**Background**

Fabricators of frames, axles and tanks weld long seams in fixtures that one operator loads. They need a floor-mounted six-axis arc welding robot arm that carries its own wire feeder and torch. The fabricator runs the robots itself and pays for every repair and every idle hour. It will pay a middle price, not a premium one.

**Goals**

- Reach 2,032 mm from the base's turning axis to the wrist centre.
- Carry 8 kg at the tool flange, with its centre of mass up to 200 mm ahead of the wrist centre and 75 mm beside the flange's axis, as well as the feeder.
- Turn at 180°/s or more on each of the three main axes, and 350°/s on each wrist axis.
- Swing through 300° at the base, and turn the torch through 720° for ring seams.
- Return to a taught point within ±0.1 mm.
- Keep the torch cable from catching on work and fixtures.
- Allow any motor to be changed with the robot on its plinth.

**Constraints**

- Volume: 1,500 a year.
- Mass with feeder and torch: 210 kg at most.
- Existing plinths have four M16 anchors on a 300 mm square.
- The feeder weighs 6.2 kg, and the air-cooled 350 A torch 1.6 kg. The torch cable and its fittings need a way 40 mm across.
- Welding current must not stray into the arm's structure.
- Spatter, fume, grinding dust and splashes: IP54.
- A separate cabinet supplies 200 V and controls the robot. If power fails, the arm must hold its position.
- The maker has machining, gear cutting, sheet metal, welding and paint shops. It buys castings, forgings, mouldings, extrusions, rubber parts, bearings and drives from the trade.

---

**What the arm has to hold**

The worst static case is the arm stretched out level. I budget 15 kg for the lower arm, 34 kg for the elbow with drives, feeder and cables, 14 kg for the forearm and 2.4 kg for the moving wrist. With the payload, the shoulder holds (15×0.4 + 34×0.9 + 14×1.6 + 2.4×2.0 + 8×2.16)×9.81 ≈ 800 N m. The same sum about the elbow gives about 255 N m. The centres of mass are estimates. At the wrist, the payload alone makes 17 N m at 214 mm, and 5.9 N m at 75 mm off the flange's axis. The wrist's own mass adds a few N m at J4 and about 1 N m at J5, where J6's load can add 5 N m more through its cross shaft. J6 is loaded most when the 75 mm lie level across, and then J5 bears 15.7 + 1 + 5 = 22 N m.

The reach splits into 75 mm from J1 to the shoulder, an 840 mm lower arm, and a forearm 1,100 mm long that lies 195 mm above the elbow axis: 75 + 840 + √(195² + 1,100²) = 2,032 mm.

**Where the torch cable goes**

A cable slung outside the forearm is easy to change, but it swings into fixtures and wraps round the wrist. I run it along the J4 and J6 axes instead. The feeder sits on the elbow, in line with the forearm, so the cable is short and nearly straight. A 60.3 mm aluminium pipe with 1.6 mm walls gives 57 mm clear.

This decides the wrist. Motors at the elbow would need two concentric shafts round that pipe and a fatter forearm. I put the J5 and J6 motors beside the pipe at the forearm's front. They cost 1.8×9.81×1.71 = 30 N m at the shoulder, which I accept. The wrist is carried on one side only, so the middle stays open.

**One-sided arm, no balancer**

A forked lower arm would be stiffer, but the forearm could not swing past it. I use one closed, curved box on the -y side. At 270 mm above the shoulder it measures 110 × 73 mm with 9 mm walls. The static moment there, about 610 N m, on a section modulus of about 63,000 mm³, gives 10 MPa, and the drive's peak about 27 MPa. Heat-treated to T6, sand-cast A356 yields at about 165 MPa and bears about 60 MPa in fatigue, so the plain section holds. The stress at core holes and bosses is still to be worked out.

A balancer would relieve J2, but it adds mass, wear and pivots to repair. A 900 N m cycloidal reducer holds the 800 N m without one. The margin is thin, so the arm's mass must be checked on the first robot.

**Six drives**

Nothing has to pass through J2 and J3, so each has its motor on the axis of a cycloidal reducer with its own main bearing. J1 is different: the harness must rise through its middle. A motor on that axis would block it, so a spur pair and a hypoid pinion turn a ring gear round a 108 mm bore. J4, J5 and J6 use spur and hypoid stages too, since the torch cable runs through J4 and J6, and the J6 cross shaft through J5. J6 ends in a bevel pair.

| Axis | Ratio | Rated torque, N m | Static load, N m | Speed, °/s | Motor, rpm |
|---|---|---|---|---|---|
| J1 | 118 | 720 | none | 210 | 4,140 |
| J2 | 131 | 900 | 800 | 210 | 4,590 |
| J3 | 109 | 343 | 255 | 265 | 4,810 |
| J4 | 70 | 68 | 20 | 400 | 4,670 |
| J5 | 61.5 | 24 | 22 | 420 | 4,310 |
| J6 | 38.3 | 9 | 5.9 | 720 | 4,600 |

J1 works against inertia. Stretched out, the arm has about 126 kg m² without the drive's own rotor and wheel, so the 2,000 N m peak gives 16 rad/s² at most, and full speed in 0.23 s at best. At the ring gear's 136 mm screw circle that peak is 29 kN. Twelve M8 screws at 17 kN and a friction of 0.15 hold 31 kN, which is too close. Four 10 mm spring pins, driven after the screws, take the mesh force without play: 7.4 kN each, where one shears at about 35 kN.

In the J2 path, twelve M10 screws on a 106 mm circle hold the carrier. At 27 kN each they would resist 2,580 N m by friction, against a 2,250 N m peak. That is too close for the joint that carries the arm, so these screws are of class 10.9 and tightened to 40 kN each: 12×40×0.15×53 = 3,800 N m.

Every motor has a spring-applied brake. At J2, 20 N m × 131 = 2,600 N m holds the arm without power.

The J6 ring gear lies on the J5 axis, so J5 also turns the J6 motor. With both at 350°/s in the adding sense it runs at about 4,100 rpm. With both at their own top speeds it would need 6,850 rpm, so the controller must slow them.

**Castings and the rest**

At 1,500 a year, hollow bodies up to about a metre long don't justify die-casting tools. They are sand cast round cores, with 2 to 2.5 mm of stock on most machined faces. Below the shoulder, mass loads neither J2 nor J3, so the base is cast iron and the turret ductile iron. Every casting beyond it is A356, and so is the J1 gear cover.

Seats that set a gear mesh are cut in one holding where possible, and shims behind the hypoid pinions and ring gears take up the rest. The cable brackets and the base's plates are laser-cut steel. Spur gears are 16MnCr5, hobbed and case-hardened. Hypoid and bevel sets come lapped in pairs. Reducers, motors, bearings and seals are bought.

**Keeping current out and cables whole**

The robot is earthed, so the torch stands on an 8 mm phenolic laminate disc with an insulating bush round each screw. Between the cable bore and the 78 mm rim there is room for eight M3 screws on a 65 mm circle. At 900 N each, the 76 mm torch foot with its 51 mm bore opens at 7,200×(76² + 51²)/(8×76) ≈ 99,000 N mm, or 99 N m. J5's peak is 65 N m, but a collision driven by a larger axis can open the joint, the sooner as the plastic creeps. A breakaway mount or a collision limit in the controller has to be designed before release.

The harness has separate welding, motor and encoder lines. It makes one free turn in a polypropylene liner in the base, 0.95 m between clamps, so 170° of J1 twists it about 180° a metre. It then climbs the back of the arm. The welding line runs on to the feeder, and the motor and encoder lines end in a breakout inside the elbow, from which J3 to J6 are each plugged in. The wrist motors' leads cross J4 as a rolling loop.

**Building and repairing it**

The base gets its liner, J1 motor and gear cover, then the J1 bearing with its ring gear. The tested harness goes in at the rear and up through the bore before the turret closes over it. Lower arm, elbow, forearm, wrist and torch follow. The J4 rear is closed only after its mesh is set.

The J1 motor leaves through a 147 × 133 mm side window. J2 and J3 unbolt from outside, but their brakes go with them, so the arm must be propped first. J4 sits under a cover, and without its brake the forearm can roll, so it must be held too. J5 and J6 are the awkward ones: the wrist must come off first. Dowels bring it back to its place.

**Check against the brief**

- Reach: met, 2,032 mm.
- Payload: met at J3, J4 and J6 on the rated torques above. At J2 and J5 it is to be tested, since 800 of the 900 N m and 22 of the 24 N m are used and the centres of mass are estimates. The model must give the true ones first.
- Speed: not shown yet. The ratios are set for 210°/s at the slowest main axis and 400°/s at the slowest wrist axis, but J2 needs 3,930 rpm even at 180°/s, and its motor's 3 kW and 12 N m meet at 2,390 rpm. The motors' top speeds have to be confirmed.
- Travel: missed at the base, where J1 turns through 340° but has no hard stop that ends this and leaves 300°; met at the torch, 900°. The life of the twisting torch cable and harness is to be tested.
- Repeatability: to be tested. There are no encoders at the joints. Play in the J1 spur pair alone is 0.045/93.1/13.5×2,032 = 0.07 mm in all at full reach; the J5 pair gives 0.06 mm at the wire tip. Play in the J1 hypoid pair counts in full: 0.01 mm at its 86 mm radius is 0.24 mm at full reach. What it and the reducers may have must be set before they are ordered.
- Cable way: met, 45 mm at the insulating disc, its narrowest place.
- Torch cable clear of fixtures: to be tested. It runs inside forearm and flange, but lies open for about 230 mm beside the wrist. The wire conduit behind the feeder also hangs free.
- Motor change on the plinth: met, with the arm propped for J2 and J3, the forearm held for J4, and the wrist off for J5 and J6.
- Mass: met, 188 kg with feeder and torch.
- Plinth: met, four 18 mm holes on a 300 mm square.
- Insulation and IP54: to be tested.
- Holding without power: met by the brakes, with 2,600 N m at J2, 870 at J3, 91 at J4, 49 at J5 and 31 at J6, all above the static loads.
- Price: not costed.

The one-sided layout and outside harness cost some freedom. With the welding line fitted, the controller stops J3 at 220° from the square elbow. Between J1 15° and 110° it stops J2 at -75°, so that a cable clamp passes the gear cover. Only J2 has a hard stop as built; J1 has threads for an optional one, but those on base and turret line up at 25°, amid its travel. J1 must have one that acts at the ends of its travel as standard, or a control fault could swing the arm on until the harness tears. Its place, with 300° left free, and the impact it must bear have to be worked out, as has the impact on J2's stop. J3 and J4 could tear their lines too, and need stops or safety-rated limits. J6 is held to a 15 N m peak to spare the bearings of its cross shaft. The swing housing's screws hold only the rear half of its joint with the J5 hub, so the front can lift slightly under load; an O-ring there keeps the grease in. How far it lifts, and whether the M4 screws last, must still be calculated.

The J1 stop, the stops or limits for J3 and J4, and the torch's collision protection aren't in the model that follows yet, and hold up its release.

design.py (build123d, millimetres) builds the pieces and their assembly, and ends with product, the parts list, where each made piece names the folder of its shop programs. Its other words: bodies: what moves as one, the first standing still; joins: how the copies of a body hold; joints: a tree, each at 0 in the pose drawn; couples: gears, screws, belts and cables; cables: drawn only; order: each copy with the way it comes from, and how far; show: about six seconds of the product at work; stands: false if it is held, hung or bolted down; mounted: what a wall, door or bench holds; yearly: how many are made in a year; spec: the ratings, loads, sizes and flows of such a product; drives: what moves each axis; tools: tool points with their payload; tolerances: datums, sizes and fits that matter, by piece. Part 1 of 6:

FILE: design.py
"""Six-axis hollow-wrist arc welding robot, long arm: 8 kg at 2,032 mm, with wire feeder and torch."""

import math
from bisect import bisect
from collections import namedtuple
from functools import cache
from itertools import accumulate, pairwise

from build123d import *


# ---------------------------------------------------------------- axes and pose
SHOULDER_X, SHOULDER_Z = 75, 450
ARM_LENGTH, ELBOW_OFFSET, FOREARM_LENGTH, FLANGE_X = 840, 195, 1100, 75
J1_POSE, J2_POSE, J3_POSE, J4_POSE, J5_POSE = -6, -14, -6, 4, -78.5  # from upright arm, square elbow and straight wrist

BASE = Location()
TURRET = Rot(0, 0, J1_POSE)
ARM = TURRET * Pos(SHOULDER_X, 0, SHOULDER_Z) * Rot(0, J2_POSE, 0)
ELBOW = ARM * Pos(0, 0, ARM_LENGTH) * Rot(0, -J3_POSE, 0)
FOREARM = ELBOW * Pos(0, 0, ELBOW_OFFSET) * Rot(J4_POSE, 0, 0)
WRIST = FOREARM * Pos(FOREARM_LENGTH, 0, 0)
SWING = WRIST * Rot(0, -J5_POSE, 0)

X, Y, Z = Vector(1, 0, 0), Vector(0, 1, 0), Vector(0, 0, 1)
STOCK = 2.5  # machining stock on castings
LEAD = 0.5  # lead-in chamfer
GASKET, GASKET_SHEET = 1, 1.2  # as squeezed, and as cut
SHIM, PINION_SHIM = 0.46, 0.5  # under a ring gear, and behind a hypoid pinion; thinner and thicker ones set the mesh
PRESS = 0.03  # interference of press fits
SLIP, WIDE_SLIP = 0.04, 0.14  # clearance of pilots, to 150 across and over
CLOSE_SLIP = 0.03  # of the pilots that set a hypoid mesh
PIN_PRESS, PIN_SLIP = 0.01, 0.03  # a small dowel, which is m6, in the piece that keeps it and in the one that comes off
BOND = 0.02  # play for retaining compound

# ---------------------------------------------------------------- screws
Metric = namedtuple("Metric", "pitch clear head counterbore")
METRIC = {3: Metric(0.5, 3.4, 5.5, 6.5), 4: Metric(0.7, 4.5, 7, 8), 5: Metric(0.8, 5.5, 8.5, 10),
          6: Metric(1, 6.6, 10, 11), 8: Metric(1.25, 9, 13, 15), 10: Metric(1.5, 11, 16, 18), 12: Metric(1.75, 13.5, 18, 20)}
NUTS = {4: (7, 3.2), 5: (8, 4.7)}  # ISO 4032: across flats, height
# A screwed joint on a station (a plane on a link): the joint face is at z = face, the heads bear grip beyond it, on the side way.
Bolts = namedtuple("Bolts", "size length points face grip way standard", defaults=(1, "ISO4762"))
# Plugs on copper washers close the ports; each gear chamber has an inlet and an outlet. The small spur pairs of the wrist are greased for life.
OIL_PLUG, GREASE_PLUG = Bolts(10, 12, [(0, 0)], 0, 1, 1, "ISO7380"), Bolts(8, 10, [(0, 0)], 0, 1, 1, "ISO7380")


def polar(radius, angle, centre=(0, 0)):
    return centre[0] + radius * math.cos(math.radians(angle)), centre[1] + radius * math.sin(math.radians(angle))


def circle_of(pcd, count, start=0, step=None, centre=(0, 0)):
    return [polar(pcd / 2, start + k * (step or 360 / count), centre) for k in range(count)]


def grid(xs, ys):
    return [(x, y) for x in xs for y in ys]


def station(origin, z, x=X):
    return Plane(origin=origin, x_dir=x, z_dir=z)


def shifted(at, x=0, y=0, z=0, turn=0):
    return Plane(at.location * Pos(x, y, z) * Rot(0, 0, turn))


def level(at, z, way=1):
    """The plane at height z of a station, looking toward the side way."""
    return station(at.origin + at.z_dir * z, at.z_dir * way, at.x_dir)


# ---------------------------------------------------------------- servo motors, each with brake and absolute encoder
# The shaft is (diameter, length) twice: the collar, then the gear's seat. Motor sizes
Motor = namedtuple("Motor", "flange plate body length cap pilot pcd screw collar seat key rotor stack")
HEAVY = Motor(142, 14, 140, 150, 22, 80, 165, 8, (19, 22), (16, 16), 5, 76, 60)
LARGE = Motor(112, 14, 110, 184, 24, 80, 125, 8, (25, 22), (14, 18), 4, 58, 86)
MEDIUM = Motor(90, 10, 88, 130, 24, 50, 100, 6, (14, 18), (11, 16), 4, 46, 58)
SMALL = Motor(60, 7, 58, 82, 12, 36, 70, 5, (12, 12), (10, 12), 3, 30, 42)
MINI = Motor(42, 6, 42, 100, 14, 22, 44, 3, (12, 23), (6, 16), 1.5, 22, 54)
IN_OIL = (HEAVY, LARGE, MEDIUM)  # these have an O-ring on the pilot
PLUG_IN = (LARGE, MINI)  # here the seat is a bore in the collar, for the shank of a small pinion, and the key a cross pin
PILOT_HEIGHT = 3
# A ball bearing 6900 on the end of each wrist motor's shaft, in the bore of its pilot, takes the side force of the mesh. It centres the motor before the screws are tightened
SUPPORT, SHANK_FILLET = (10, MINI.pilot, 6), 0.25
SUPPORT_Z = MINI.collar[1] - SUPPORT[2]

# ---------------------------------------------------------------- spur gears: module, teeth, width, bore, key, profile shift
Gear = namedtuple("Gear", "module teeth width bore key shift", defaults=(0, 0, 0))
J1_SHAFT, WRIST_SEAT = 50, 6  # the J1 wheel is shrunk onto its shaft
SHIFT = 0.25  # keeps the plug-in pinions free of undercut
J1_PINION, J1_WHEEL = Gear(1.25, 17, 16.5, shift=SHIFT), Gear(1.25, 149, 14, J1_SHAFT - 2 * PRESS, 14, -SHIFT)
J4_PINION, J4_WHEEL = Gear(1, 20, 12, SMALL.seat[0] + BOND, SMALL.key), Gear(1, 100, 10, 15 + BOND, 5)
WRIST_PINION, WRIST_WHEEL = Gear(0.5, 15, 10, shift=SHIFT), Gear(0.5, 45, 9, WRIST_SEAT + BOND, 2, -SHIFT)  # this pinion is skived with 0.004 of crown, so that it bears in the middle
KEY_DEPTH = {2: 1, 3: 1.4, 4: 1.8, 5: 2.3, 14: 3.8}  # keyways in hubs to DIN 6885
KEY_HEIGHT = {2: 2, 3: 3, 4: 4, 5: 5, 14: 9}
# Hypoid pairs: ring teeth, pinion starts, radii of the ring's teeth, diameter of the pinion's head, depth to which the teeth engage, room at a flank
# Their leads are 10 degrees or steeper, so the load can turn the motor. The lapped flanks are drawn as plain arcs and waves, with room that the gears don't have
Hypoid = namedtuple("Hypoid", "teeth starts inner outer head depth room", defaults=(0.1,))
J1_HYPOID, J4_HYPOID = Hypoid(27, 2, 75, 96.5, 44, 8, 0.35), Hypoid(56, 4, 60, 75, 22, 1.8)
J5_HYPOID, J6_HYPOID = Hypoid(41, 2, 25, 34, 14, 2), Hypoid(43, 4, 25, 34, 14, 2, 0.2)
TIP_ROOM = 0.1  # of the depth
J6_BEVEL = (38, 32)
J2_RATIO, J3_RATIO = 131, 109


def backlash(gear):
    """What is taken off each tooth's thickness. The flanks are skived to it after hardening"""
    return 0.01 + 0.01 * gear.module


def tip_radius(gear):
    return gear.module * (gear.teeth / 2 + 1 + gear.shift)


def engaged(pair):
    """From a hypoid pinion's axis to the tips of its ring gear."""
    return pair.head / 2 - pair.depth


def centres(pinion, wheel):
    return pinion.module * (pinion.teeth + wheel.teeth) / 2


# ---------------------------------------------------------------- base and J1
FOOT, FOOT_HEIGHT, FOOT_RELIEF, ANCHOR_PITCH, ANCHOR_HOLE = 343, 22, 7, 300, 18
ANCHORS = grid((-ANCHOR_PITCH / 2, ANCHOR_PITCH / 2), (-ANCHOR_PITCH / 2, ANCHOR_PITCH / 2))
FIXTURE_HOLES = grid((-105, 105), (-158, 158))  # for the pins that locate the foot
BASE_WALL, BASE_SIDE, BASE_REAR, BASE_FRONT, BASE_EAVES, BASE_TOP = 12, 132, -168, 146, 200, 245
BASE_CHAMFER = (40, 11)
NOSE = [(120, FOOT_HEIGHT - 2), (160, FOOT_HEIGHT - 2), (184, 52), (200, 196), (120, 220)]  # side outline of the bay for the J1 motor
NOSE_WIDTH, PLINTH = 230, (344, 180, 215)  # the rounded step on the bay's roof: diameter, width, top
J1_BORE, J1_COLLAR, J1_PILOT, J1_TOP = 108, 226, 194, 300
J1_INNER, J1_RING_BACK = 166, 238
J1_TUBE, J1_SEAL, J1_SEAL_Z, J1_SEAL_WIDTH = 115, 140, 164, 12
J1_TUBE_COLLAR, J1_TUBE_RECESS, J1_TUBE_CONE = 121, 14, (109.5, 8)  # the collar is pressed into the bearing; the cone, to DIN 3760, opens the seal's lip
J1_TUBE_RING, J1_TUBE_GROOVE = (116, 2.5), (117.2, J1_RING_BACK + 7, 3.15)
J1_BEARING_CIRCLE, J1_RING_CIRCLE, J1_RING_WEB = 210, 136, 225
J1_BEARING_SCREWS = Bolts(8, 40, circle_of(J1_BEARING_CIRCLE, 6, -70, 28) + circle_of(J1_BEARING_CIRCLE, 6, 110, 28), BASE_TOP, 25)  # the gaps leave room for the gear pad and the oil filler
J1_RING_SCREWS = Bolts(8, 20, circle_of(J1_RING_CIRCLE, 12, 15), J1_RING_BACK, 5, -1)
# Pilots centre the bearing and the ring gear. Heavy spring pins, driven after the screws, take the force of the mesh without play
J1_BEARING_PINS, J1_BEARING_PIN = circle_of(J1_BEARING_CIRCLE, 2, 28) + circle_of(J1_BEARING_CIRCLE, 2, -28), (8, 28)
J1_RING_PINS, J1_RING_PIN = circle_of(J1_RING_CIRCLE, 4), (10, 26)
J1_JACKS = Bolts(8, 11, circle_of(J1_RING_CIRCLE, 2, 30), J1_RING_WEB, 0, -1)  # threads that push the ring gear off its pins
TURRET_SCREWS = Bolts(10, 30, circle_of(138, 7, 22.5, 22.5) + circle_of(138, 2, -22.5, 225), J1_TOP, 15)
TURRET_DOWELS = circle_of(138, 2)  # the first takes the pin, both hold the casting on the mill

GEARBOX = station((38, -142, 202), -Y)  # the gear cover's face, on the hypoid pinion's axis
PEAR, PEAR_TIP, PEAR_LENGTH, PEAR_ANGLE, PEAR_TOP = 118, 42, 128, -74, 109
PEAR_POCKET, PEAR_DEPTH, PEAR_BACK = 97, 20, 27
J1_MOTOR_ANGLE = -75
J1_MOTOR_AT = polar(centres(J1_PINION, J1_WHEEL), J1_MOTOR_ANGLE)
J1_MOTOR = shifted(GEARBOX, *J1_MOTOR_AT, -40, 90)
J1_MOTOR_SEAT, J1_MOTOR_HOLE = (116, 126, 21), 50  # the seat's height, width and corner: the cut overruns pad and flange all round, and passes under the oil chamber
J1_WHEEL_Z, J1_WHEEL_HUB, J1_PINION_TEETH, J1_PINION_BOSS = -17, (66, -28, -1), (-80, -46), (88, 70)  # the hub: diameter, from, to; the boss: round the hub, round the head
J1_BEARINGS = ((J1_SHAFT, 90, 32), J1_WHEEL_HUB[2] + PINION_SHIM), ((40, 90, 25.25), 36.5)  # taper roller bearings 33210 and 31308, and where they begin
J1_CUPS, J1_CUP_SHOULDER = (24.5, 17), 78  # the widths of their cups, and the bore between them
J1_CUP_SEAT = J1_BEARINGS[0][0][1] - 0.09  # the cups stay tight in the warm aluminium; cover and J4 housing are heated to 120 C to take their bearings
COVER_RIM, COVER_CONE, COVER_HEIGHT, CAP, CAP_HEIGHT = 10, (104, 28, 32), 56, 124, 25
COVER_SCREWS = Bolts(8, 25, circle_of(216, 2, 62, 56) + [polar(108, a) for a in (22, -24, 160, 204)] + [polar(159, PEAR_ANGLE), polar(109, -118)], 0, 10)
COVER_SPIGOT, COVER_SPIGOT_BORE, COVER_SPIGOT_HEIGHT, SPIGOT_GAP = 200, 192, 6, 34  # it rings the wheel, but for a gap at the motor's pinion, and takes the side force of the mesh
COVER_PIN = (109, 0)  # clocks the cover
CAP_SCREWS = Bolts(5, 12, circle_of(104, 3, 90), COVER_HEIGHT, 4)
CAP_PILOT, CAP_HOLLOW = 2, [(30, 17), (42.5, 6)]  # the hollow: radius and height of its ceiling, and of its wall
COVER_PORTS = [shifted(Plane.XY, *at, 30) for at in ((-25, 84), (2, -114))]  # the vent, and the drain of the gear pocket

REAR_PLATE = station((BASE_REAR - 2, 0, 116), -X, -Y)
REAR_WINDOW, REAR_SIZE, PLATE = (170, 122), (206, 164), 4.76
REAR_SCREWS = Bolts(5, 12, grid((-94, 0, 94), (-73, 73)) + grid((-94, 94), (0,)), 0, GASKET + PLATE)
POWER_SOCKET, POWER_FLANGE, POWER_HOLES = (112, 35), (140, 43), grid((-65, 65), (-16, 16))  # cut-out, flange and screws of a bulkhead housing 24B
ROUND_SOCKET, ROUND_FLANGE, ROUND_HOLES, WELD_CONTACT = 26, (50, 34), grid((-20, 20), (0,)), 14
# Power, signal, welding current and wire: the place of each socket on the plate, and its turn. The ends of the power socket are free for its levers
SOCKET_PLACES = [((0, 30), 0), ((-10, -36), 90), ((48, -32), 0), ((-66, -36), 90)]
SOCKET_SCREWS = Bolts(4, 10, [tuple(Vector(middle) + Vector(p).rotate(Axis.Z, turn))[:2] for k, (middle, turn) in enumerate(SOCKET_PLACES) for p in (ROUND_HOLES if k else POWER_HOLES)], GASKET + PLATE, 5)
# Inside the plate an angle holds the fixed end of the loop that takes up the turn of J1
STAY_AT, STAY_LEGS, STAY_BEND, STAY_GRIP, STAY_WIDTH, STAY_SHEET, STAY_RADIUS = (42, -3), (28.5, 78), 70, 62, 28, 3.04, 3.5  # the grip: where the saddle stands on the long leg
STAY = level(shifted(REAR_PLATE, *STAY_AT, GASKET), 0, -1)
STAY_SADDLE = Plane(Pos(STAY_LEGS[0], 0, STAY_SHEET + STAY_RADIUS) * Rot(0, -STAY_BEND, 0) * Pos(STAY_GRIP, 0, -STAY_RADIUS))
STAY_SCREWS = Bolts(5, 8, grid((6, 18), (0,)), 0, STAY_SHEET)
# A plastic liner under and behind the loop keeps it off the raw iron, and anti-chafe tape, wound round the J1 motor, off its edges
BASE_FLOOR = Plane.XY.offset(FOOT_RELIEF + BASE_WALL)
LINER_X, LINER_Y, LINER_SHEET, LINER_RADIUS = (-145, 28), (-51, 109), 2, 4  # its flat floor
LINER_REAR, LINER_SIDE = ((LINER_Y[0], 85), 40), ((-120, 6), 50)  # its two walls: from and to, and the straight height
LINER_SCREWS = Bolts(5, 10, [(-44, 10), (-34, 34)], 0, LINER_SHEET, 1, "ISO7380")  # driven through the J1 bore
MOTOR_WRAP, MOTOR_WRAP_Z = (100, 0.5), -147  # width and thickness
SIDE_PLATE = station((50, BASE_SIDE + 2, 102), Y, -X)
SIDE_WINDOW, SIDE_SIZE = (147, 133, 19, (-7, 0)), (172, 146)  # the J1 motor and its cutter pass the window; the plate ends short of the anchor's washer and socket
SIDE_SCREWS = Bolts(5, 12, grid((-79,), (-67, 67)) + grid((77,), (-64, 0, 64)), 0, GASKET + PLATE)
BATTERY = station((-80, BASE_SIDE + 2, 100), Y, -X)
BATTERY_BOX, CELL, BATTERY_LEAD, BATTERY_WALL = (72, 122, 32), (26, 50), 10, 30.5
BATTERY_SCREWS = Bolts(4, 12, grid((-BATTERY_WALL, BATTERY_WALL), (-50, 50)), 0, GASKET + 4)
BATTERY_LID_SCREWS = Bolts(4, 10, grid((-BATTERY_WALL, BATTERY_WALL), (0,)), GASKET + BATTERY_BOX[2], 2)
EARTH_SCREW = Bolts(6, 10, [(-148, -150)], -7, 0.7)
J1_DRAIN = shifted(GEARBOX, 116, -92, -7)
DRAIN_BOSS_HOLE = Bolts(6, 8, [(115, -116)], -7, 0)
J1_BEARING_PORT = station((J1_COLLAR / 2 - 1, 0, 268), X, Y)
J1_FILLER = station((0, 115, 226), Y, -X)  # at the oil level
J1_STOP_BLOCK, J1_STOP_LUG = Bolts(12, 18, grid((133,), (-24, 24)), BASE_TOP + 9, 0), Bolts(12, 18, [(152, -70)], 337, 0, -1)  # threads for the optional J1 stop

# ---------------------------------------------------------------- turret, J2 and J3
# Cycloidal reducers: case flange, its thickness, case body, its length, carrier face to the case's face. Reducer sizes
Reducer = namedtuple("Reducer", "flange rim body depth reach carrier hollow")
J2_REDUCER, J3_REDUCER = Reducer(184, 14, 150, 44, 17, 132, 36), Reducer(140, 15, 112, 36, 18, 98, 28)
SHOULDER = station((SHOULDER_X, -78, SHOULDER_Z), -Y)  # the turret's face for the carrier
J2_MOTOR = shifted(SHOULDER, z=-24, turn=135)
TURRET_FLOOR, TURRET_FLOOR_TOP, TURRET_RING, TURRET_TOP = 196, 326, 220, 547
J2_CARRIER_SCREWS = Bolts(10, 30, circle_of(106, 12), 0, 13, -1)
J2_CASE_SCREWS = Bolts(8, 20, circle_of(168, 16), J2_REDUCER.reach, 5.5, -1)
J2_RANGE, J3_RANGE = (-90, 145), (-185, 270)  # 235 and 455 in all
TURRET_PAD = TURRET_TOP + 2
J2_FILLER = station((SHOULDER_X - 13, -69, TURRET_PAD), Z)
J2_OIL_WAY, J2_OIL_RING = polar(59, 285), (7, 1.5)  # through the carrier, from the bottom of the reducer to the drain
J2_DRAIN = station((SHOULDER_X + J2_OIL_WAY[0], -68, 332), -Z)
LIFTING_EYES = [Bolts(10, 17, [at], face, 0) for at, face in (((SHOULDER_X + 39, -68), TURRET_PAD), ((-63, 70), TURRET_FLOOR_TOP + 4))]  # for two eyebolts DIN 580
SEAT_DEPTH = 4.5  # of the pilots that centre the reducers' carriers
BUFFER, BUFFER_RADIUS, BUFFER_ANGLE, BUFFER_BOSS = 36, 134, -28, 52
BUFFER_PIN, BUFFER_FACE, BUFFER_HEIGHT = (20, 55), 11, 17
ARM_J2, ARM_J3 = station((0, -78, 0), -Y), station((0, -64, ARM_LENGTH), -Y)
ELBOW_J3 = station((0, -64, 0), -Y)  # the elbow's face for the carrier
J3_MOTOR = shifted(ELBOW_J3, z=-30, turn=-90)
J3_INLET = station((-65, -50, 0), -X, -Y)
J3_OUTLET = station((*polar(J3_REDUCER.flange / 2 - 0.5, -33.75), 10.5), (*polar(1, -33.75), 0), -Z)  # in the rim of the reducer's case
J3_CARRIER_SCREWS = Bolts(8, 35, circle_of(72, 12, 15), 0, 21, -1)
J3_CASE_SCREWS = Bolts(6, 20, circle_of(127, 16), J3_REDUCER.reach, 8, -1)

# ---------------------------------------------------------------- lower arm
ARM_PARTING, ARM_WALL = 108, 9
ARM_AXES = station((0, 0, 0), -Y, Z)
# along the arm; front, back (backward is positive); inner, outer (outward is positive); fullness outside and inside
ARM_ROWS = [(z, front, back, inner, outer, n, ARM_PARTING) for z, front, back, inner, outer, n in (
    (-96, -96, 96, 97, 188, (2.7, 5)), (8, -95, 96, 97, 188, (2.7, 5)), (55, -72, 92, 96, 186, (2.7, 5)), (110, -34, 92, 94, 180, (2.8, 5)),
    (180, -4, 107, 92, 172, (2.9, 5)), (270, 13, 123, 91, 164, (3, 5)), (385, 22, 132, 90, 158, (3, 5)), (500, 20, 131, 89, 153, (3, 5)),
    (620, 5, 122, 89, 149, (3, 5)), (700, -12, 113, 89, 146, (3, 5)), (765, -44, 99, 87, 144, (3, 5)), (832, -71, 77, 85, 143, (3.2, 5)),
    (912, -72, 74, 85, 143, (3.2, 5)))]
ARM_CORE_HOLES, CORE_HOLE, CORE_HOLE_Y = [(-72, 300), (-76, 440)], 34, -87
ARM_PADS = Bolts(6, 8, [(84, 212), (96, 256)], 0, 0)  # on the inner side, for the user's cables
ARM_BRACKETS = [station(at, Rot(0, lean, 0).x_axis.direction * -1, Rot(0, lean, 0).z_axis.direction)
                for at, lean in (((-134, -ARM_PARTING, 208), -11), ((-122, -ARM_PARTING, 724), 13))]

# ---------------------------------------------------------------- cable brackets and clamps
# The lines of the harness: diameter, and place in a saddle, across and above its foot. The welding line is 70 mm2 round a gas tube.
Strand = namedtuple("Strand", "d across height")
WELD_LINE, MOTOR_LINE, ENCODER_LINE = Strand(18, 8, 27), Strand(16, -9, 26), Strand(9, -1.3, 36.4)
J2_MOTOR_LINE, J2_ENCODER_LINE = Strand(11, -11.5, 39.3), Strand(5, 6.5, 38.4)
ARM_LINES = (WELD_LINE, MOTOR_LINE, ENCODER_LINE)
J1_LINES = (*ARM_LINES, J2_MOTOR_LINE, J2_ENCODER_LINE)
HAT, HAT_WIDTH, HAT_HEIGHT, HAT_TOP, HAT_SHEET, HAT_RADIUS = 82, 24, 18, 36, 2.28, 2.5
HAT_SCREWS = Bolts(6, 12, grid((-32, 32), (0,)), 0, HAT_SHEET)
CLAMP, CLAMP_TIE = (30, 36, 18), (4, 1)  # the saddle, and the width and thickness of its two ties
CLAMP_SCREWS = Bolts(4, 20, grid((-6.5, 6.5), (0,)), 0, 13)
TURRET_BRACKET = station((0, -95, 332), -Y)
TURRET_CLAMP = station((-60, -54, 422), Y, -X)
ELBOW_CLAMP = station((238, -42, 76), X, Y)

# ---------------------------------------------------------------- elbow and J4
ROLL = station((0, 0, ELBOW_OFFSET), X, Y)  # along the forearm, from above J3
BARREL_REAR, BARREL_FRONT, SHELF_Z = 110, 238, 62
BARREL_FLAT = -85  # the side that passes the lower arm
BARREL = [(BARREL_REAR - STOCK, BARREL_FLAT, 100, -102, 102, 2.7, 0), (165, BARREL_FLAT, 102, -104, 106, 2.6, 0), (196, BARREL_FLAT, 99, -101, 101, 2.4, 0),
          (220, -84, 90, -91, 89, 2.15, 0), (BARREL_FRONT, -82, 82, -82, 82, 2, 0)]
WEB_TOE, WEB_KNEE = (104, -64), (236, 44)
WEB = [(-50, SHELF_Z), (-50, 0), (0, -68), WEB_TOE, WEB_KNEE, (WEB_KNEE[0], 130), (BARREL_REAR, 130), (BARREL_REAR, SHELF_Z)]
WEB_OUTER, WEB_WALL = -62, 8
WEB_ACROSS = [(WEB_OUTER, -80), (0, -80), (0, -10), (12, 40), (50, 80), (50, 130), (WEB_OUTER, 130)]
J4_BORE, J4_COLLAR, J4_WALL, J4_FACE = 78, 154, (208, 222), 260
J4_TUBE, J4_SEAL, J4_SEAL_WIDTH, J4_SEAL_Z = 85, 110, 12, 146
J4_CARRIER, J4_CARRIER_END, J4_CARRIER_RING = 155, 160, (150, 2.5)
J4_REAR_BORE = 160  # the carrier's O-ring passes the cable way and the circlip's groove untouched, and meets its seat on a lead-in
J4_CIRCLIP, J4_RING_GROOVE = (162.2, 2.5, 2.7), (151.2, 153, 3.15)  # groove diameter, thickness and groove width of an SB ring; diameter, place and width
PULLER_HOLES = Bolts(5, 6, circle_of(134, 2), J4_SEAL_Z, 0, -1)
J4_INLET, J4_OUTLET = shifted(ROLL, 46, -91, 232), station((178, 0, ELBOW_OFFSET + 98), Z)
J4_RING_WEB = 190
J4_BEARING_SCREWS = Bolts(6, 25, circle_of(138, 12), J4_WALL[1], 14, -1)
FOREARM_SCREWS = Bolts(6, 90, circle_of(96, 12, 15), J4_FACE, 73, -1)
BACK_PLATE, BACK_THICKNESS, BUSH = 196, 6, 72
PIPE_RING, PIPE_RING_GROOVE = (60, 3), (65.3, BARREL_REAR - 4, 4.15)  # a greased O-ring in the bush runs on the pipe, and closes the forearm at its rear
BACK_SCREWS = Bolts(6, 16, circle_of(180, 7, -135, 45), BARREL_REAR, BACK_THICKNESS, -1)
BUSH_SCREWS = Bolts(4, 12, circle_of(82, 4, 45), BARREL_REAR - BACK_THICKNESS, 4, -1)
J4_SLANT, J4_OFFSET, J4_STAND = 25, 16, 100  # the drive points down and outward
J4_DRIVE = shifted(station((175, 0, ELBOW_OFFSET), (0, *polar(1, -J4_SLANT))), 0, -J4_OFFSET, J4_STAND)
J4_MOTOR_AT, J4_PLATE, J4_PLATE_SIZE, J4_PLATE_MIDDLE = (0, centres(J4_PINION, J4_WHEEL)), 10, (118, 172), (0, 23)
J4_MOTOR_SEAT = shifted(level(shifted(Plane.XY, *J4_MOTOR_AT), J4_PLATE, -1))
J4_MOTOR = Plane(J4_DRIVE.location * J4_MOTOR_SEAT.location)
J4_WHEEL_Z, J4_WHEEL_HUB, J4_PINION_TEETH, J4_POCKET, J4_BOSS = -13, (24, -13, 0.5), (-43, -22), 15, (46, 46)
J4_BEARINGS = ((15, 35, 11.75), J4_WHEEL_HUB[2] + PINION_SHIM), ((15, 35, 11.75), 20)  # taper roller bearings 30202
J4_CUP_SEAT = J4_BEARINGS[0][0][1] - 0.05  # tight, as at J1
J4_HOUSING_SCREWS = Bolts(6, 16, grid((-34, 34), (-54,)) + grid((-46, 46), (40,)) + grid((-24, 24), (101,)), 0, 3.5)
J4_DOWELS = grid((-46, 46), (64,))
HOOD_HEIGHT, HOOD_NOSE, HOOD_CORNER, HOOD_WALL, HOOD_EAR = 100, (14, 84), 28, 2.5, 3.5
HOOD_SCREWS, HOOD_SLEEVE = Bolts(4, 10, grid((-51, 51), (-55, 101)), J4_PLATE, HOOD_EAR), 6
# The harness ends in a moulded breakout. Each lead runs on from it to the keyed plug of its own motor; those of the wrist motors plug into it
BREAKOUT = station((101, WEB_OUTER + WEB_WALL + 6, -3), Y, Rot(0, -45, 0).x_axis.direction)
BREAKOUT_FOOT, BREAKOUT_BODY, BREAKOUT_SLEEVE = (60, 24), ((-33, 19), (-20, 13), (3, 28)), (3, 5)  # a sleeve: how much thicker than its lead, how long
BREAKOUT_SCREWS = Bolts(4, 12, grid((-25, 25), (0,)), 0, 5)
# The leads of the wrist motors cross J4 as a rolling loop behind the seal carrier: gripped in the housing's cable way, and tied to the pipe, which turns with the forearm
LOOM = {"J5 encoder": (4, 8.75), "J5 power": (6, 3.25), "J6 encoder": (4, -2.25), "J6 power": (6, -7.75)}  # diameter, and place across the ribbon
LOOM_WAY, LOOM_SLOT, LOOM_GROMMET = (129, -38), (16, 10), (66, 20)  # the slot: width, and between its centres; the grommet: from, length
LOOM_TIES, LOOM_TIE = ((160, 350), (640, 180)), (4.8, 1)  # along the forearm and round it; width and thickness
LEADS = {"motors": (MOTOR_LINE.d, station((8, BREAKOUT_BODY[1][1], 15), Y)), "encoders": (ENCODER_LINE.d, station((-12, BREAKOUT_BODY[1][1], 21), Y)),
         **{name: (d, shifted(Plane.XY, *at, BREAKOUT_BODY[2][1])) for name, d, at in (
             ("J3 power", 8, (-12, 4)), ("J3 encoder", 5, (-14, -11)), ("J4 power", 6, (2, 5)), ("J4 encoder", 4, (14, 6)), ("feeder", 7, (4, -11)))}}
LOOM_SOCKETS = {name: station((BREAKOUT_BODY[0][1], y, z), X, Y) for name, (y, z) in zip(LOOM, ((8.5, 22), (0.5, 14), (-7.5, 22), (-15.5, 14)))}
LOOM_PLUG, LOOM_SPIGOT = (8.5, 14), 6  # diameter and length of a plug's grip, which passes the cable way; length of its keyed end
LOOM_KEYS = {"power": (6, 5.4), "encoder": (7, 4.6)}  # diameter of that end, and its size across the flat: neither kind enters the other's socket

# ---------------------------------------------------------------- forearm
TUBE, TUBE_ROOT, TUBE_WALL, TUBE_END, WRIST_FACE = 115, 110, 6, 895, 966
PIPE, PIPE_WALL, PIPE_START = 60.325, 1.6, 100  # tube 2 3/8 inch: 57 clear
PIPE_SEAT = 22  # a funnel of 45 degrees leads the pipe into it
PIPE_STATION, PIPE_SCREW = station((TUBE_END - 14, 0, 0), Y), Bolts(4, 12, [(0, 0)], PIPE / 2 - PIPE_WALL + 12, 0)  # its tip stands in a hole of the pipe, which draws out backward with the leads once they are unplugged
# A flared slot in the pipe's nose runs onto a dowel, which clocks the pipe and stops it with its hole under the screw
PIPE_PIN, PIPE_PIN_AT, PIPE_SLOT, PIPE_FLARE, PIPE_CHAMFER = (5, 12), (8.5, 0), 5.1, 3.5, 0.8
BAY = [(698, -58), (872, -58), (948, -49), (948, 49), (872, 58), (698, 58)]  # outline of the motor bay and its cover
BAY_FACE, BAY_FLOOR, LID_HEIGHT, LID_WALL = -84, -35, 6, 4
LID = station((0, BAY_FACE - GASKET, 0), -Y)
LID_SCREWS = Bolts(4, 12, grid((707, 815), (-51, 51)) + grid((940,), (-43, 43)), -GASKET, GASKET + 2.5)
LID_FOAM, LID_STOP, LID_STOCK = 1.5, 7, 1.5  # the gasket is closed-cell sponge, so thick as cut; a stop round each screw bears on the forearm and sets its squeeze; stock on the stops
NECK_SIDE, NECK_INNER, NECK_HEIGHT = -91, -31, 96
NECK = station((WRIST_FACE, 0, 0), X, Y)  # the forearm's face for the wrist
WRIST_MOTOR_FACE, WRIST_MOTOR_SPREAD, WRIST_OFFSET = -36, 22.5, 18
# The J6 pinion lies further out than the J5 pinion by more than a tooth's depth, so each clears the other's ring gear
J5_SHAFT, J6_SHAFT = 72, 75
WRIST_SHAFTS = [(-J5_SHAFT, WRIST_OFFSET), (-J6_SHAFT, -WRIST_OFFSET)]
WRIST_MOTORS = [(y + math.sqrt(centres(WRIST_PINION, WRIST_WHEEL) ** 2 - (WRIST_MOTOR_SPREAD - WRIST_OFFSET) ** 2), math.copysign(WRIST_MOTOR_SPREAD, z)) for y, z in WRIST_SHAFTS]
WRIST_MOTOR_SCREWS = Bolts(3, 25, [p for side, at in zip((1, -1), WRIST_MOTORS) for p in circle_of(MINI.pcd, 2, side * 45, centre=at)], WRIST_MOTOR_FACE, 19.5)
WRIST_FLANGE, WHEEL_POCKET = 14, (28, 63, 13)
WRIST_SCREWS = Bolts(6, 25, grid((-39,), (-28, 28)) + grid((-75,), (-42, 42)), 0, WRIST_FLANGE)
DRIVER_HOLE, DRIVER_MOUTH, SCREW_CHANNEL = 8.5, 38, (69, 81)  # through the hub and along the neck, for the outer two of these screws
WRIST_DOWELS = grid((-38,), (-15, 15))
FOREARM_PAD, NECK_PADS = station((700, TUBE / 2 + 3, 0), Y), station((940, NECK_INNER - 2, 0), Y)  # for the user's cables
FOREARM_PAD_HOLE, NECK_PAD_HOLES = Bolts(5, 6, [(0, 0)], 0, 0), Bolts(5, 6, grid((0,), (-28, 28)), 0, 0)

# ---------------------------------------------------------------- wrist
BEND = station((0, 0, 0), -Y)  # along J5, outward from the wrist centre
TWIST = station((0, 0, 0), X, Y)  # along J6
WRIST_REAR = level(NECK, -FOREARM_LENGTH)
HUB_INNER, HUB_OUTER, HUB_RADIUS, HUB_LENGTH, WRIST_COVER = 52, 92, 50, 124, 4.76
J5_BEARING, J5_CHAMBER, BEVEL_BEARING = (30, 88, 10), 70, (12, 24, 6)
# Each wrist pinion runs in two needle bearings. Its nut preloads two thrust bearings against the ends of a short steel bush, so warmth opens no play
WRIST_PINION_TEETH, WRIST_WHEEL_Z, WRIST_NUT = (102, 113), -12, (8, 20, 5)
FRONT_NEEDLES, FRONT_NEEDLES_Z, REAR_NEEDLES, THRUST = (14, 20, 12), 78, (8, 12, 10), (8, 21, 4)  # HK1412, HK0810, and AXK0821 between its washers
PINION_BUSH, BUSH_Z, BUSH_EAR = 22, (6.5, 20.5), (20.5, 25, 4)  # the ear: radius, width, thickness
REAR_NEEDLES_Z, COLLAR_Z = BUSH_Z[1] - 0.2 - REAR_NEEDLES[2], BUSH_Z[1] + THRUST[2] + PINION_SHIM
EAR_SCREWS = Bolts(4, 12, circle_of(32, 2, -30, 60), BUSH_Z[0] + BUSH_EAR[2], BUSH_EAR[2], -1)
# The J6 cross shaft runs in two angular contact bearings, back to back and far apart. Three graded shims on it set the bevel pinion, the preload and the hypoid ring
BEVEL_SPACER, J6_SHIM, J5_HUB_END, J5_RING_HUB = 15, (12.1, 15, 0.5), 76, 66
WRIST_INLET, WRIST_OUTLET = station((56, -79, 0), X, Y), station((-98, -HUB_INNER, -WRIST_OFFSET), Y)
J5_BEARING_SCREWS = Bolts(4, 12, circle_of(79, 6), HUB_INNER + J5_BEARING[2], 5.5, -1)
SWING_FLAT, SWING_DISC, SWING_INNER, SWING_RING, SWING_REAR, SWING_FRONT = 46, 92, 30, 94, 22, 60
SWING_WEB = 15  # where the web between disc and ring begins
J5_RING_SCREWS = Bolts(4, 20, circle_of(39, 8, 22.5), HUB_INNER, 14)
SWING_OUTLET = station((2 - SWING_DISC / 2, -38, 0), -X, Y)
SWING_SCREWS = Bolts(4, 16, circle_of(81, 6, 90, 36), SWING_FLAT, 11.5, -1)
# The screws hold only the rear half of this joint. An O-ring round the hub's spigot, in a rebate of the housing, keeps its front tight under load
SWING_PILOT, SWING_SPIGOT = 70, (66.5, 3)  # the spigot: bore, length
SWING_O_RING, SWING_REBATE = (SWING_PILOT, 1.5), (74, 1.1)  # the rebate: diameter, depth
WRIST_COVER_SCREWS = Bolts(4, 12, [polar(52, 180), polar(48, 52), polar(48, -52)], HUB_OUTER, WRIST_COVER, 1, "ISO10642")
J6_BEARING, J6_BEARING_Z, J6_CHAMBER, J6_WALL, J6_SEALS = (70, 86, 8), 50, 82.5, 29, ((61, 66, 4), (78, 84, 4))
J6_COLLAR, J6_COLLAR_HEIGHT, FLANGE, FLANGE_BORE = 106, 7, 78, 57
COLLAR_GAP = 0.2  # the collar bears on the J6 bearing alone; sealant fills this gap under its rim
J6_COLLAR_SCREWS = Bolts(4, 10, circle_of(96, 3, 58, 32) + circle_of(96, 3, 238, 32), SWING_FRONT - COLLAR_GAP, 2.5 + COLLAR_GAP)
# A laminate disc, and a flanged bush round each screw, keep the welding current out of the wrist. One dowel clocks the disc, a second the torch
ISO_DISC, ISO_BORE, ISO_BUSH, TORCH_FOOT, TORCH_BORE = 8, 45, (3.2, 5, 7.5, 2), 6, 51  # the bush: bore, sleeve, collar and its height
TORCH_FACE = FLANGE_X + ISO_DISC
TOOL_CIRCLE, TOOL_PIN = 65, (3, 10)  # screws and dowels stand over two diameters inside the laminate's rim
TORCH_SCREWS = Bolts(3, 20, circle_of(TOOL_CIRCLE, 8, 22.5), FLANGE_X, ISO_DISC + TORCH_FOOT + ISO_BUSH[3])
TORCH_DOWEL, MOUNT_DOWEL = [polar(TOOL_CIRCLE / 2, 90)], [polar(TOOL_CIRCLE / 2, 270)]

# ---------------------------------------------------------------- welding gear
TORCH_MOUNT, TORCH_NECK, TORCH_CORNER, TORCH_BEND, TORCH_RADIUS, TORCH_REACH = 226, 17, 302, 28, 70, 173
FEEDER_X, FEEDER_Z, FEEDER_WIDTH = (-171, 88), (101, 265), 124
RAIL_X, RAIL_WIDTH, RAIL_HEIGHT, RAIL_SHEET, RAIL_RADIUS = (-186, 88), 116, 37, 3.04, 3.5
SHELF = station((0, 0, SHELF_Z), Z)
RAIL_SCREWS = Bolts(6, 12, grid((-30, 56), (-38, 22)), 0, RAIL_SHEET)
RAIL_SIDES = [station((0, side * (RAIL_WIDTH / 2 - RAIL_SHEET), 88), Y * side, X * -side) for side in (-1, 1)]
FEEDER_SCREWS = [Bolts(8, 16, grid((146 * side, -29 * side), (0,)), 0, RAIL_SHEET + 1.6) for side in (-1, 1)]
TRAY_X, TRAY_HEIGHT = (-186, -84), 19
TRAY_SCREWS = Bolts(5, 12, grid((-170, -100), (0,)), 0, RAIL_SHEET)
RAIL_STOP, RAIL_STOP_SIZE, RAIL_STOP_SLOT = station((76, -RAIL_WIDTH / 2, 60), -Y), (56, 28), (-14, 18)  # on the elbow's side; the rail lies against it, in line with J4
RAIL_STOP_SCREW = FEEDER_SCREWS[0]._replace(points=[(-4, -5)])


# ================================================================ features
# Those that cut work on the open BuildPart and note themselves in CUTS, the feature list that the programs are made from.
CUTS = []


def spun(profile, at=Plane.XY):
    """A solid of revolution from (radius, z) corners; a third number chamfers that corner."""
    corners = [Vector(p[0], 0, p[1]) for p in chamfered(profile)]
    return Solid.revolve(Face(Wire.make_polygon([at.from_local_coords(c) for c in corners])), 360, Axis(at.origin, at.z_dir))


def chamfered(profile):
    points = []
    for before, here, after in zip([profile[-1], *profile], profile, [*profile[1:], profile[0]]):
        corner = Vector(here[:2])
        points += [tuple(corner + (Vector(side[:2]) - corner).normalized() * here[2])[:2] for side in (before, after)] if len(here) > 2 else [here]
    return points


def rod(d, z0, z1, at=Plane.XY, centre=(0, 0), draft=0):
    plane = shifted(at, *centre, z0)
    if draft:
        plane = plane if z1 > z0 else level(plane, 0, -1)
        return Solid.make_cone(d / 2, d / 2 - abs(z1 - z0) * math.tan(math.radians(draft)), abs(z1 - z0), plane)
    return Solid.make_cylinder(d / 2, abs(z1 - z0), plane if z1 > z0 else plane.offset(z1 - z0))


def prism(outline, z0, z1, at=Plane.XY):
    return Solid.extrude(at.offset(z0).location * outline, at.z_dir * (z1 - z0))

def block(xs, ys, zs, radius=0):
    box = Solid.make_box(xs[1] - xs[0], ys[1] - ys[0], zs[1] - zs[0], Plane((xs[0], ys[0], zs[0])))
    return box.fillet(radius, box.edges()) if radius else box


def softened(solid, radius):
    return solid.fillet(radius, [e for e in solid.edges() if creased(solid, e)])


def creased(solid, edge):
    middle = edge.position_at(0.5)
    normals = [f.normal_at(middle) for f in solid.faces() if any(edge.is_same(e) for e in f.edges())]
    return len(normals) == 2 and normals[0].get_angle(normals[1]) > 3


def lofted(sections, at=Plane.XY, ruled=True):
    return Solid.make_loft([(at.offset(z).location * outline).outer_wire() for z, outline in sections], ruled)


def outline(points, radius=0):
    with BuildSketch() as sketch:
        with BuildLine():
            Polyline(*points, close=True)
        make_face()
        if radius:
            fillet(sketch.vertices(), radius)
    return sketch.face()


def oblong(width, height, radius, centre=(0, 0)):
    return outline([(centre[0] + i * width / 2, centre[1] + j * height / 2) for i, j in ((-1, -1), (1, -1), (1, 1), (-1, 1))], radius)


def disc(d, centre=(0, 0)):
    return Face(Wire.make_circle(d / 2, Plane((*centre, 0))))


def octagon(width, height, corner, radius=0, centre=(0, 0)):
    a, b = width / 2, height / 2
    half = [(a, corner - b), (a, b - corner), (a - corner, b), (corner - a, b)]
    return outline([(centre[0] + s * x, centre[1] + s * y) for s in (1, -1) for x, y in half], radius)


def girdle(points):
    """The outline that a string takes round the points."""
    def side(ordered):
        chain = []
        for point in ordered:
            while len(chain) > 1 and (Vector(chain[-1]) - Vector(chain[-2])).cross(Vector(point) - Vector(chain[-1])).Z < 0.01:
                chain.pop()
            chain.append(point)
        return chain[:-1]
    return outline(side(sorted(points)) + side(sorted(points, reverse=True)))


def pear(radius, tip, length, angle):
    """Two circles and their tangents."""
    spread, end = math.degrees(math.acos((radius - tip) / length)), polar(length, angle)
    a, b, c, d = polar(radius, angle + spread), polar(radius, angle - spread), polar(tip, angle - spread, end), polar(tip, angle + spread, end)
    return Face(Wire([Edge.make_three_point_arc(a, polar(radius, angle + 180), b), Edge.make_line(b, c),
                      Edge.make_three_point_arc(c, polar(tip, angle, end), d), Edge.make_line(d, a)]))


def remove(*solids):
    add(list(solids), mode=Mode.SUBTRACT)


def turned(profile):
    """The whole of a lathe piece, about z."""
    CUTS.append(dict(kind="turn", profile=chamfered(profile)))
    with BuildSketch(Plane.XZ) as half:
        with BuildLine():
            Polyline(*chamfered(profile), close=True)
        make_face()
    revolve(half.sketch, Axis.Z)


def faced(name, at, area, stock=STOCK + 1, clear=False, cored=0):
    """A milled flat: all over the plane within the area goes. clear: nothing stands beside the area. cored: a hole in its middle, where a wide cutter can go down."""
    CUTS.append(dict(kind="face", name=name, at=at, area=area, stock=stock, clear=clear, cored=cored))
    remove(prism(area, 0, stock, at))


def grooved(name, at, bore, d, width):
    """A groove in the wall of a bore, from the plane up."""
    CUTS.append(dict(kind="groove", name=name, at=at, bore=bore, d=d, width=width))
    remove(rod(d, 0, width, at))


def necked(d, z, width, in_bore=False):
    """A groove round a lathe piece or in its bore, to the diameter d."""
    CUTS.append(dict(kind="neck", d=d, z=z, width=width, in_bore=in_bore))
    mouth = d / 2 + (-10 if in_bore else 10)
    remove(spun([(d / 2, z), (mouth, z), (mouth, z + width), (d / 2, z + width)]))


def bored(name, at, d, depth, centre=(0, 0), cored=0, lead=0, over=0, fit=False):
    """A round seat, from over the plane down to depth; cored is the hole that is there already. One with a lead-in is a fit."""
    CUTS.append(dict(kind="bore", name=name, at=at, points=[centre], d=d, depth=depth, cored=cored, lead=lead, over=over, fit=fit or lead > 0))
    mouth = [(d / 2, -lead), (d / 2 + lead, 0), (d / 2 + lead, 0.2), (0, 0.2)] if lead and not over else [(d / 2, over), (0, over)]
    remove(spun([(0, -depth), (d / 2, -depth), *mouth], shifted(at, *centre)))


def drill_shape(d, depth, at, point, over=0, angle=140):
    return spun([(0, -depth - d / 2 / math.tan(math.radians(angle / 2))), (d / 2, -depth), (d / 2, over), (0, over)], shifted(at, *point))


def drill_size(d, reamed):
    step = 0.1 if d < 13 else 0.5
    return round(step * math.floor((d - 0.15) / step), 1) if reamed else d


def drilled(name, at, points, d, depth, reamed=0, over=0, angle=140):
    """Holes with the drill's point; reamed is the depth to which they fit."""
    CUTS.append(dict(kind="drill", name=name, at=at, points=points, d=d, depth=depth, reamed=reamed, over=over, angle=angle))
    holes = [drill_shape(drill_size(d, reamed), depth, at, p, over, angle) for p in points]
    remove(*holes)
    if reamed:
        remove(*[rod(d, -reamed, over, at, p) for p in points])


def seen(bolts, way):
    return [(x, y * way) for x, y in bolts.points]


def counterbored(name, seat, points, d, over):
    CUTS.append(dict(kind="counterbore", name=name, at=seat, points=points, d=d, over=over))
    remove(*[rod(d, 0, over, seat, p) for p in points])


def screw_holes(name, bolts, at=Plane.XY, top=None, foot=0, from_behind=False):
    """Clearance holes, from foot to top above the joint face; where top is above the heads' seat, they are counterbored."""
    thread, top = METRIC[bolts.size], bolts.grip if top is None else top
    if from_behind:
        return drilled(name, level(at, bolts.face + bolts.way * foot, -bolts.way), seen(bolts, -bolts.way), thread.clear, top - foot + 0.5)
    seat, points = level(at, bolts.face + bolts.way * bolts.grip, bolts.way), seen(bolts, bolts.way)
    if top > bolts.grip:
        counterbored(name, seat, points, thread.counterbore, top - bolts.grip)
    drilled(name, seat, points, thread.clear, bolts.grip - foot + 0.5)


def thread_depth(bolts):
    return math.ceil(bolts.length - bolts.grip + 1.6 * METRIC[bolts.size].pitch)


def tapped(name, bolts, at=Plane.XY, through=None):
    """The tapped holes of a joint: blind, or through a wall of that thickness."""
    pitch, face, points = METRIC[bolts.size].pitch, level(at, bolts.face, bolts.way), seen(bolts, bolts.way)
    depth = through + 2.2 * pitch if through else thread_depth(bolts)
    CUTS.append(dict(kind="tap", name=name, at=face, points=points, d=bolts.size, pitch=pitch, depth=depth, drill=through + 0.6 if through else depth + 2 * pitch))
    core = round(bolts.size - pitch + 0.01, 1) / 2
    shape = [(0, -depth - 2 * pitch - core * math.tan(math.radians(20))), (core, -depth - 2 * pitch), (core, -depth), (bolts.size / 2, -depth), (bolts.size / 2, 0), (0, 0)]
    remove(*[spun(shape, shifted(face, *p)) for p in points])


def port(name, plug, at, sunk, d=0, depth=0):
    """A plug's seat and thread, and the passage behind them."""
    bored(f"seat of the {name}", at, 2 * plug.size, 0, over=sunk)
    tapped(name, plug, at)
    if d:
        drilled(f"passage of the {name}", at, plug.points, d, depth)


def threads(*joints):
    """The tapped holes of a bought unit, for the list of pieces."""
    return [{"male": False, "d": b.size, "pitch": METRIC[b.size].pitch, "from": list(at.from_local_coords((*p, b.face))),
             "to": list(at.from_local_coords((*p, b.face - b.way * thread_depth(b))))}
            for b, at in (j if isinstance(j[0], Bolts) else (j, Plane.XY) for j in joints) for p in b.points]


def toothed(gear, z):
    """Involute teeth, 20 degrees, cut into a turned blank from z up; the first stands on +x."""
    pitch = gear.module * gear.teeth / 2
    base, tip, root = pitch * math.cos(math.radians(20)), pitch + (1 + gear.shift) * gear.module, pitch - (1.25 - gear.shift) * gear.module
    involute = lambda r: math.degrees(math.tan(a := math.acos(min(base / r, 1))) - a)
    half = lambda r: 90 / gear.teeth + math.degrees((gear.shift * gear.module * math.tan(math.radians(20)) - backlash(gear) / 2) / pitch) + involute(pitch) - involute(r)
    start, step = max(base, root + 0.3 * gear.module), 360 / gear.teeth
    foot = half(start) + math.degrees(0.2 * gear.module / root)
    flank = [(root, foot), (start, half(start)), ((start + tip) / 2, half((start + tip) / 2)), (tip + 0.2 * gear.module, half(tip + 0.2 * gear.module))]
    up, down = [polar(r, a) for r, a in flank], [polar(r, step - a) for r, a in flank]
    gap = Face(Wire([Edge.make_line(up[0], up[1]), Edge.make_three_point_arc(*up[1:]), Edge.make_line(up[3], down[3]),
                     Edge.make_three_point_arc(*down[:0:-1]), Edge.make_line(down[1], down[0]), Edge.make_line(down[0], up[0])]))
    CUTS.append(dict(kind="hob", gear=gear, z=z))
    remove(*[prism(gap, z, z + gear.width, shifted(Plane.XY, turn=k * step)) for k in range(gear.teeth)])
    if gear.key:
        remove(block((0, gear.bore / 2 + KEY_DEPTH[gear.key]), (-gear.key / 2, gear.key / 2), (z - 20, z + gear.width + 20)))


def folded(legs, turns, thickness, radius, span, holes, at=Plane.XY):
    """Sheet bent along y. legs: the straight lengths, from x = 0 along +x; turns: the degrees up, or down if negative, after each.
    holes: (leg, along its straight, y, diameter, slot length)."""
    CUTS.append(dict(kind="sheet", legs=legs, turns=turns, thickness=thickness, radius=radius, span=span, holes=holes, at=at))
    planes = [at]
    for k, leg in enumerate(legs):
        add(prism(oblong(leg, span[1] - span[0], 0, (leg / 2, sum(span) / 2)), 0, thickness, planes[k]))
        if k < len(turns):
            pivot = Pos(leg, 0, thickness + radius if turns[k] > 0 else -radius)
            edge = Face(Wire.make_polygon([planes[k].from_local_coords((leg, y, z)) for y, z in ((span[0], 0), (span[1], 0), (span[1], thickness), (span[0], thickness))]))
            add(Solid.revolve(edge, abs(turns[k]), Axis((planes[k] * pivot).position, planes[k].y_dir * (-1 if turns[k] > 0 else 1))))
            planes.append(Plane(planes[k].location * pivot * Rot(0, -turns[k], 0) * pivot.inverse() * Pos(leg, 0, 0)))
    remove(*[prism(slot(d, length, (x, y)), -1, thickness + 1, planes[k]) for k, x, y, d, length in holes])


def slot(d, length, centre):
    """A round hole, or one drawn out along y."""
    if not length:
        return disc(d, centre)
    with BuildSketch() as sketch:
        with Locations(centre):
            SlotCenterToCenter(length, d, rotation=90)
    return sketch.face()


def oval(d, start, end):
    """Two half circles and the straights between them."""
    with BuildSketch() as sketch:
        SlotCenterPoint((Vector(start) + Vector(end)) / 2, end, d)
    return sketch.face()


def cut_from_sheet(edge, openings, thickness):
    CUTS.append(dict(kind="blank", edge=edge, openings=openings, thickness=thickness))
    with BuildSketch() as blank:
        add(edge)
        add(openings, mode=Mode.SUBTRACT)
    extrude(blank.sketch, thickness, dir=Z)


def clearances(bolts):
    return [disc(METRIC[bolts.size].clear, p) for p in bolts.points]


# ================================================================ sculpted bodies
def section(x, y0, y1, z0, z1, n, mid, slope, side):
    """The outline across X at x: y0 to y1 wide at height mid, z0 to z1 high. n: 2 an ellipse, 3 full, 6 nearly square; (above, below) if they differ. Both halves lean in from mid by slope, the draft."""
    y, half, edges = (y0 + y1) / 2, (y1 - y0) / 2, []
    for high, power in zip((z1 - mid, z0 - mid), n if isinstance(n, tuple) else (n, n)):
        if abs(high) < 1e-6:
            edges.append(Edge.make_line((x, y1, mid), (x, y0, mid)))
            continue
        lean = min(slope * abs(high), 0.6 * half)
        turns = [k * math.pi / 400 for k in range(401)]
        rise = [abs(math.sin(t)) ** (2 / power) if 0 < k < 400 else 0 for k, t in enumerate(turns)]
        fine = [Vector(x, y + (half - lean * r) * math.copysign(abs(math.cos(t)) ** (2 / power), math.cos(t)), mid + high * r) for t, r in zip(turns, rise)]
        run = [0, *accumulate((b - a).length for a, b in zip(fine, fine[1:]))]
        spots = [(bisect(run, s := run[-1] * k / 12) - 1, s) for k in range(1, 12)]
        points = [fine[0], *(fine[i] + (fine[i + 1] - fine[i]) * ((s - run[i]) / (run[i + 1] - run[i])) for i, s in spots), fine[-1]]
        ways = [Vector(0, -lean, way * high).normalized() * (run[-1] / 12) for way in (1, -1)]
        edges.append(Edge.make_spline(points, ways, parameters=list(range(13)), scale=False))
    return Wire([edges[side < 0], Edge.make_line((x, y0, mid), (x, y1, mid))] if side else edges)


def rounded(s, depth, how):
    """Rows that close the end s over depth: a "dome", a barrel about "y" or "z" (which narrows at its tip, for draft), or "flat" with an edge of that radius."""
    x, y0, y1, z0, z1, n, mid = s
    y, out = (y0 + y1) / 2, []
    for f in (0.12, 0.2, 0.3, 0.4, 0.5, 0.6, 0.7, 0.8, 0.87, 0.93, 0.97, 0.99, 1):
        fy, fz = {"dome": (f, f), "y": (1, f), "z": (f, 1 - (1 - f) ** 4 * 1.3), "flat": (1, 1)}[how]
        edge = abs(depth) * (1 - f) * (how == "flat")
        out.append((x + depth * (1 - math.sqrt(1 - f * f)), y + (y0 - y) * fy + edge, y + (y1 - y) * fy - edge, mid + (z0 - mid) * fz + edge, mid + (z1 - mid) * fz - edge, n, mid))
    return out


def even(rows):
    """Rows at even steps, on curves that pass through the given ones and never overshoot them: a loft through uneven sections bulges."""
    flat = [(*r[:5], *(r[5] if isinstance(r[5], tuple) else (r[5], r[5])), r[6]) for r in rows]
    steps = [math.hypot(b[0] - a[0], max(abs(v - u) for u, v in zip(a[1:5], b[1:5]))) for a, b in zip(flat, flat[1:])]
    rates = [[(v - u) / h for u, v in zip(a, b)] for a, b, h in zip(flat, flat[1:], steps)]
    slopes = [rates[0], *([2 * p * q / (p + q) if p * q > 0 else 0 for p, q in zip(a, b)] for a, b in zip(rates, rates[1:])), rates[-1]]
    out, count = [], min(max(round(sum(steps) / 15), 20), 40)
    for i in range(count):
        s, k = i * sum(steps) / (count - 1), 0
        while k < len(steps) - 1 and s > steps[k]:
            s, k = s - steps[k], k + 1
        t, h = s / steps[k], steps[k]
        r = [(1 + 2 * t) * (1 - t) ** 2 * a + t * (1 - t) ** 2 * h * p + t * t * (3 - 2 * t) * b + t * t * (t - 1) * h * q for a, b, p, q in zip(flat[k], flat[k + 1], slopes[k], slopes[k + 1])]
        out.append((*r[:5], (r[5], r[6]), r[7]))
    return out


def laid(rows, wall, start, end, past):
    rows = [(*r[:5], r[5] if len(r) > 5 else 2.5, r[6] if len(r) > 6 else (r[3] + r[4]) / 2) for r in rows]
    if wall:
        slope = lambda k, i: (rows[min(k + 1, len(rows) - 1)][i] - rows[max(k - 1, 0)][i]) / (rows[min(k + 1, len(rows) - 1)][0] - rows[max(k - 1, 0)][0])
        rows = [(r[0], *(r[i] + wall * math.hypot(1, slope(k, i)) * (1 if i % 2 else -1) for i in range(1, 5)), *r[5:]) for k, r in enumerate(rows)]
    for way, how in ((1, start), (-1, end)):
        first, rest = (rows[0], rows[1:]) if way > 0 else (rows[-1], rows[-2::-1])
        first = (first[0] + way * (wall if how else -past * bool(wall)), *first[1:])
        rows = ((rounded(first, way * max(how[0] - wall, 1), how[1]) if how else [first]) + rest)[::way]
    return even(rows)


def body(rows, wall=0.0, start=None, end=None, side=0, past=1.0, draft=1.5, at=Plane.XY):
    """A smooth solid along X through rows (x, y0, y1, z0, z1, n, mid); n and mid may be left off; mid = z0 (a flat bottom) is for solid bodies with square or dome ends only.
    start, end: (depth, "dome", "y", "z" or "flat") closes that end inside the first or last x, round or with an edge radius, and the next row lies further in than depth; None cuts it square and leaves it open.
    With wall: the room inside, which runs past an open end. side: 1 or -1 gives only what lies above or below mid; a room then reaches 1 past it, so that a half shell is the one less the other. at: where X, Y and Z lie."""
    rows = [(*r[:6], r[6] - side * bool(wall)) for r in laid(rows, wall, start, end, past)]
    near = [(rows[max(k - 1, 0)], rows[min(k + 1, len(rows) - 1)]) for k in range(len(rows))]
    steep = [min(math.hypot(1, max(abs(b[1] - a[1]), abs(b[2] - a[2])) / (b[0] - a[0])), 4) for a, b in near]
    return Solid.make_loft([at * section(*r, math.tan(math.radians(draft)) * s, side) for r, s in zip(rows, steep)])


# ================================================================ castings
# Each has its outer body as cast, the room that its core makes, and then its machining.
def motor_screws(motor, length):
    return Bolts(motor.screw, length, circle_of(motor.pcd, 4, 45), 0, motor.plate, -1)


J1_MOTOR_SCREWS, J2_MOTOR_SCREWS = motor_screws(LARGE, 25), motor_screws(HEAVY, 25)
J3_MOTOR_SCREWS, J4_MOTOR_SCREWS = motor_screws(MEDIUM, 20), motor_screws(SMALL, 16)


def reducer_boss(reducer, at):
    """The cast face and rim for a reducer's carrier."""
    rim, top = reducer.carrier / 2, SEAT_DEPTH + STOCK
    return spun([(0, -5), (rim + 4, -5), (rim + 4, top), (rim - STOCK, top), (rim - STOCK, STOCK), (0, STOCK)], at)


def reducer_seat(joint, reducer, at, cored):
    bored(f"rim of the {joint} reducer's seat", level(at, SEAT_DEPTH), reducer.carrier + 14, 0, cored=reducer.carrier - 2 * STOCK, over=STOCK + 1)
    bored(f"seat of the {joint} reducer", level(at, SEAT_DEPTH), reducer.carrier, SEAT_DEPTH, cored=cored, lead=LEAD)


def base_plan(inset, radius):
    side, rear, front, (along, across) = BASE_SIDE - inset, BASE_REAR + inset, BASE_FRONT - inset, BASE_CHAMFER
    return outline([(rear, across - side), (rear + along, -side), (front, -side), (front, side), (rear + along, side), (rear, side - across)], radius)


def base_roof(inset):
    ridge = [(-128, -70), (-90, -118), (112, -118), (112, 118), (-90, 118), (-128, 70)]
    ridge = outline([(x - math.copysign(inset, x), y - math.copysign(inset, y)) for x, y in ridge], 30)
    return lofted([(BASE_EAVES - inset / 2, base_plan(inset, 8)), (BASE_TOP - 7 - inset, ridge)])
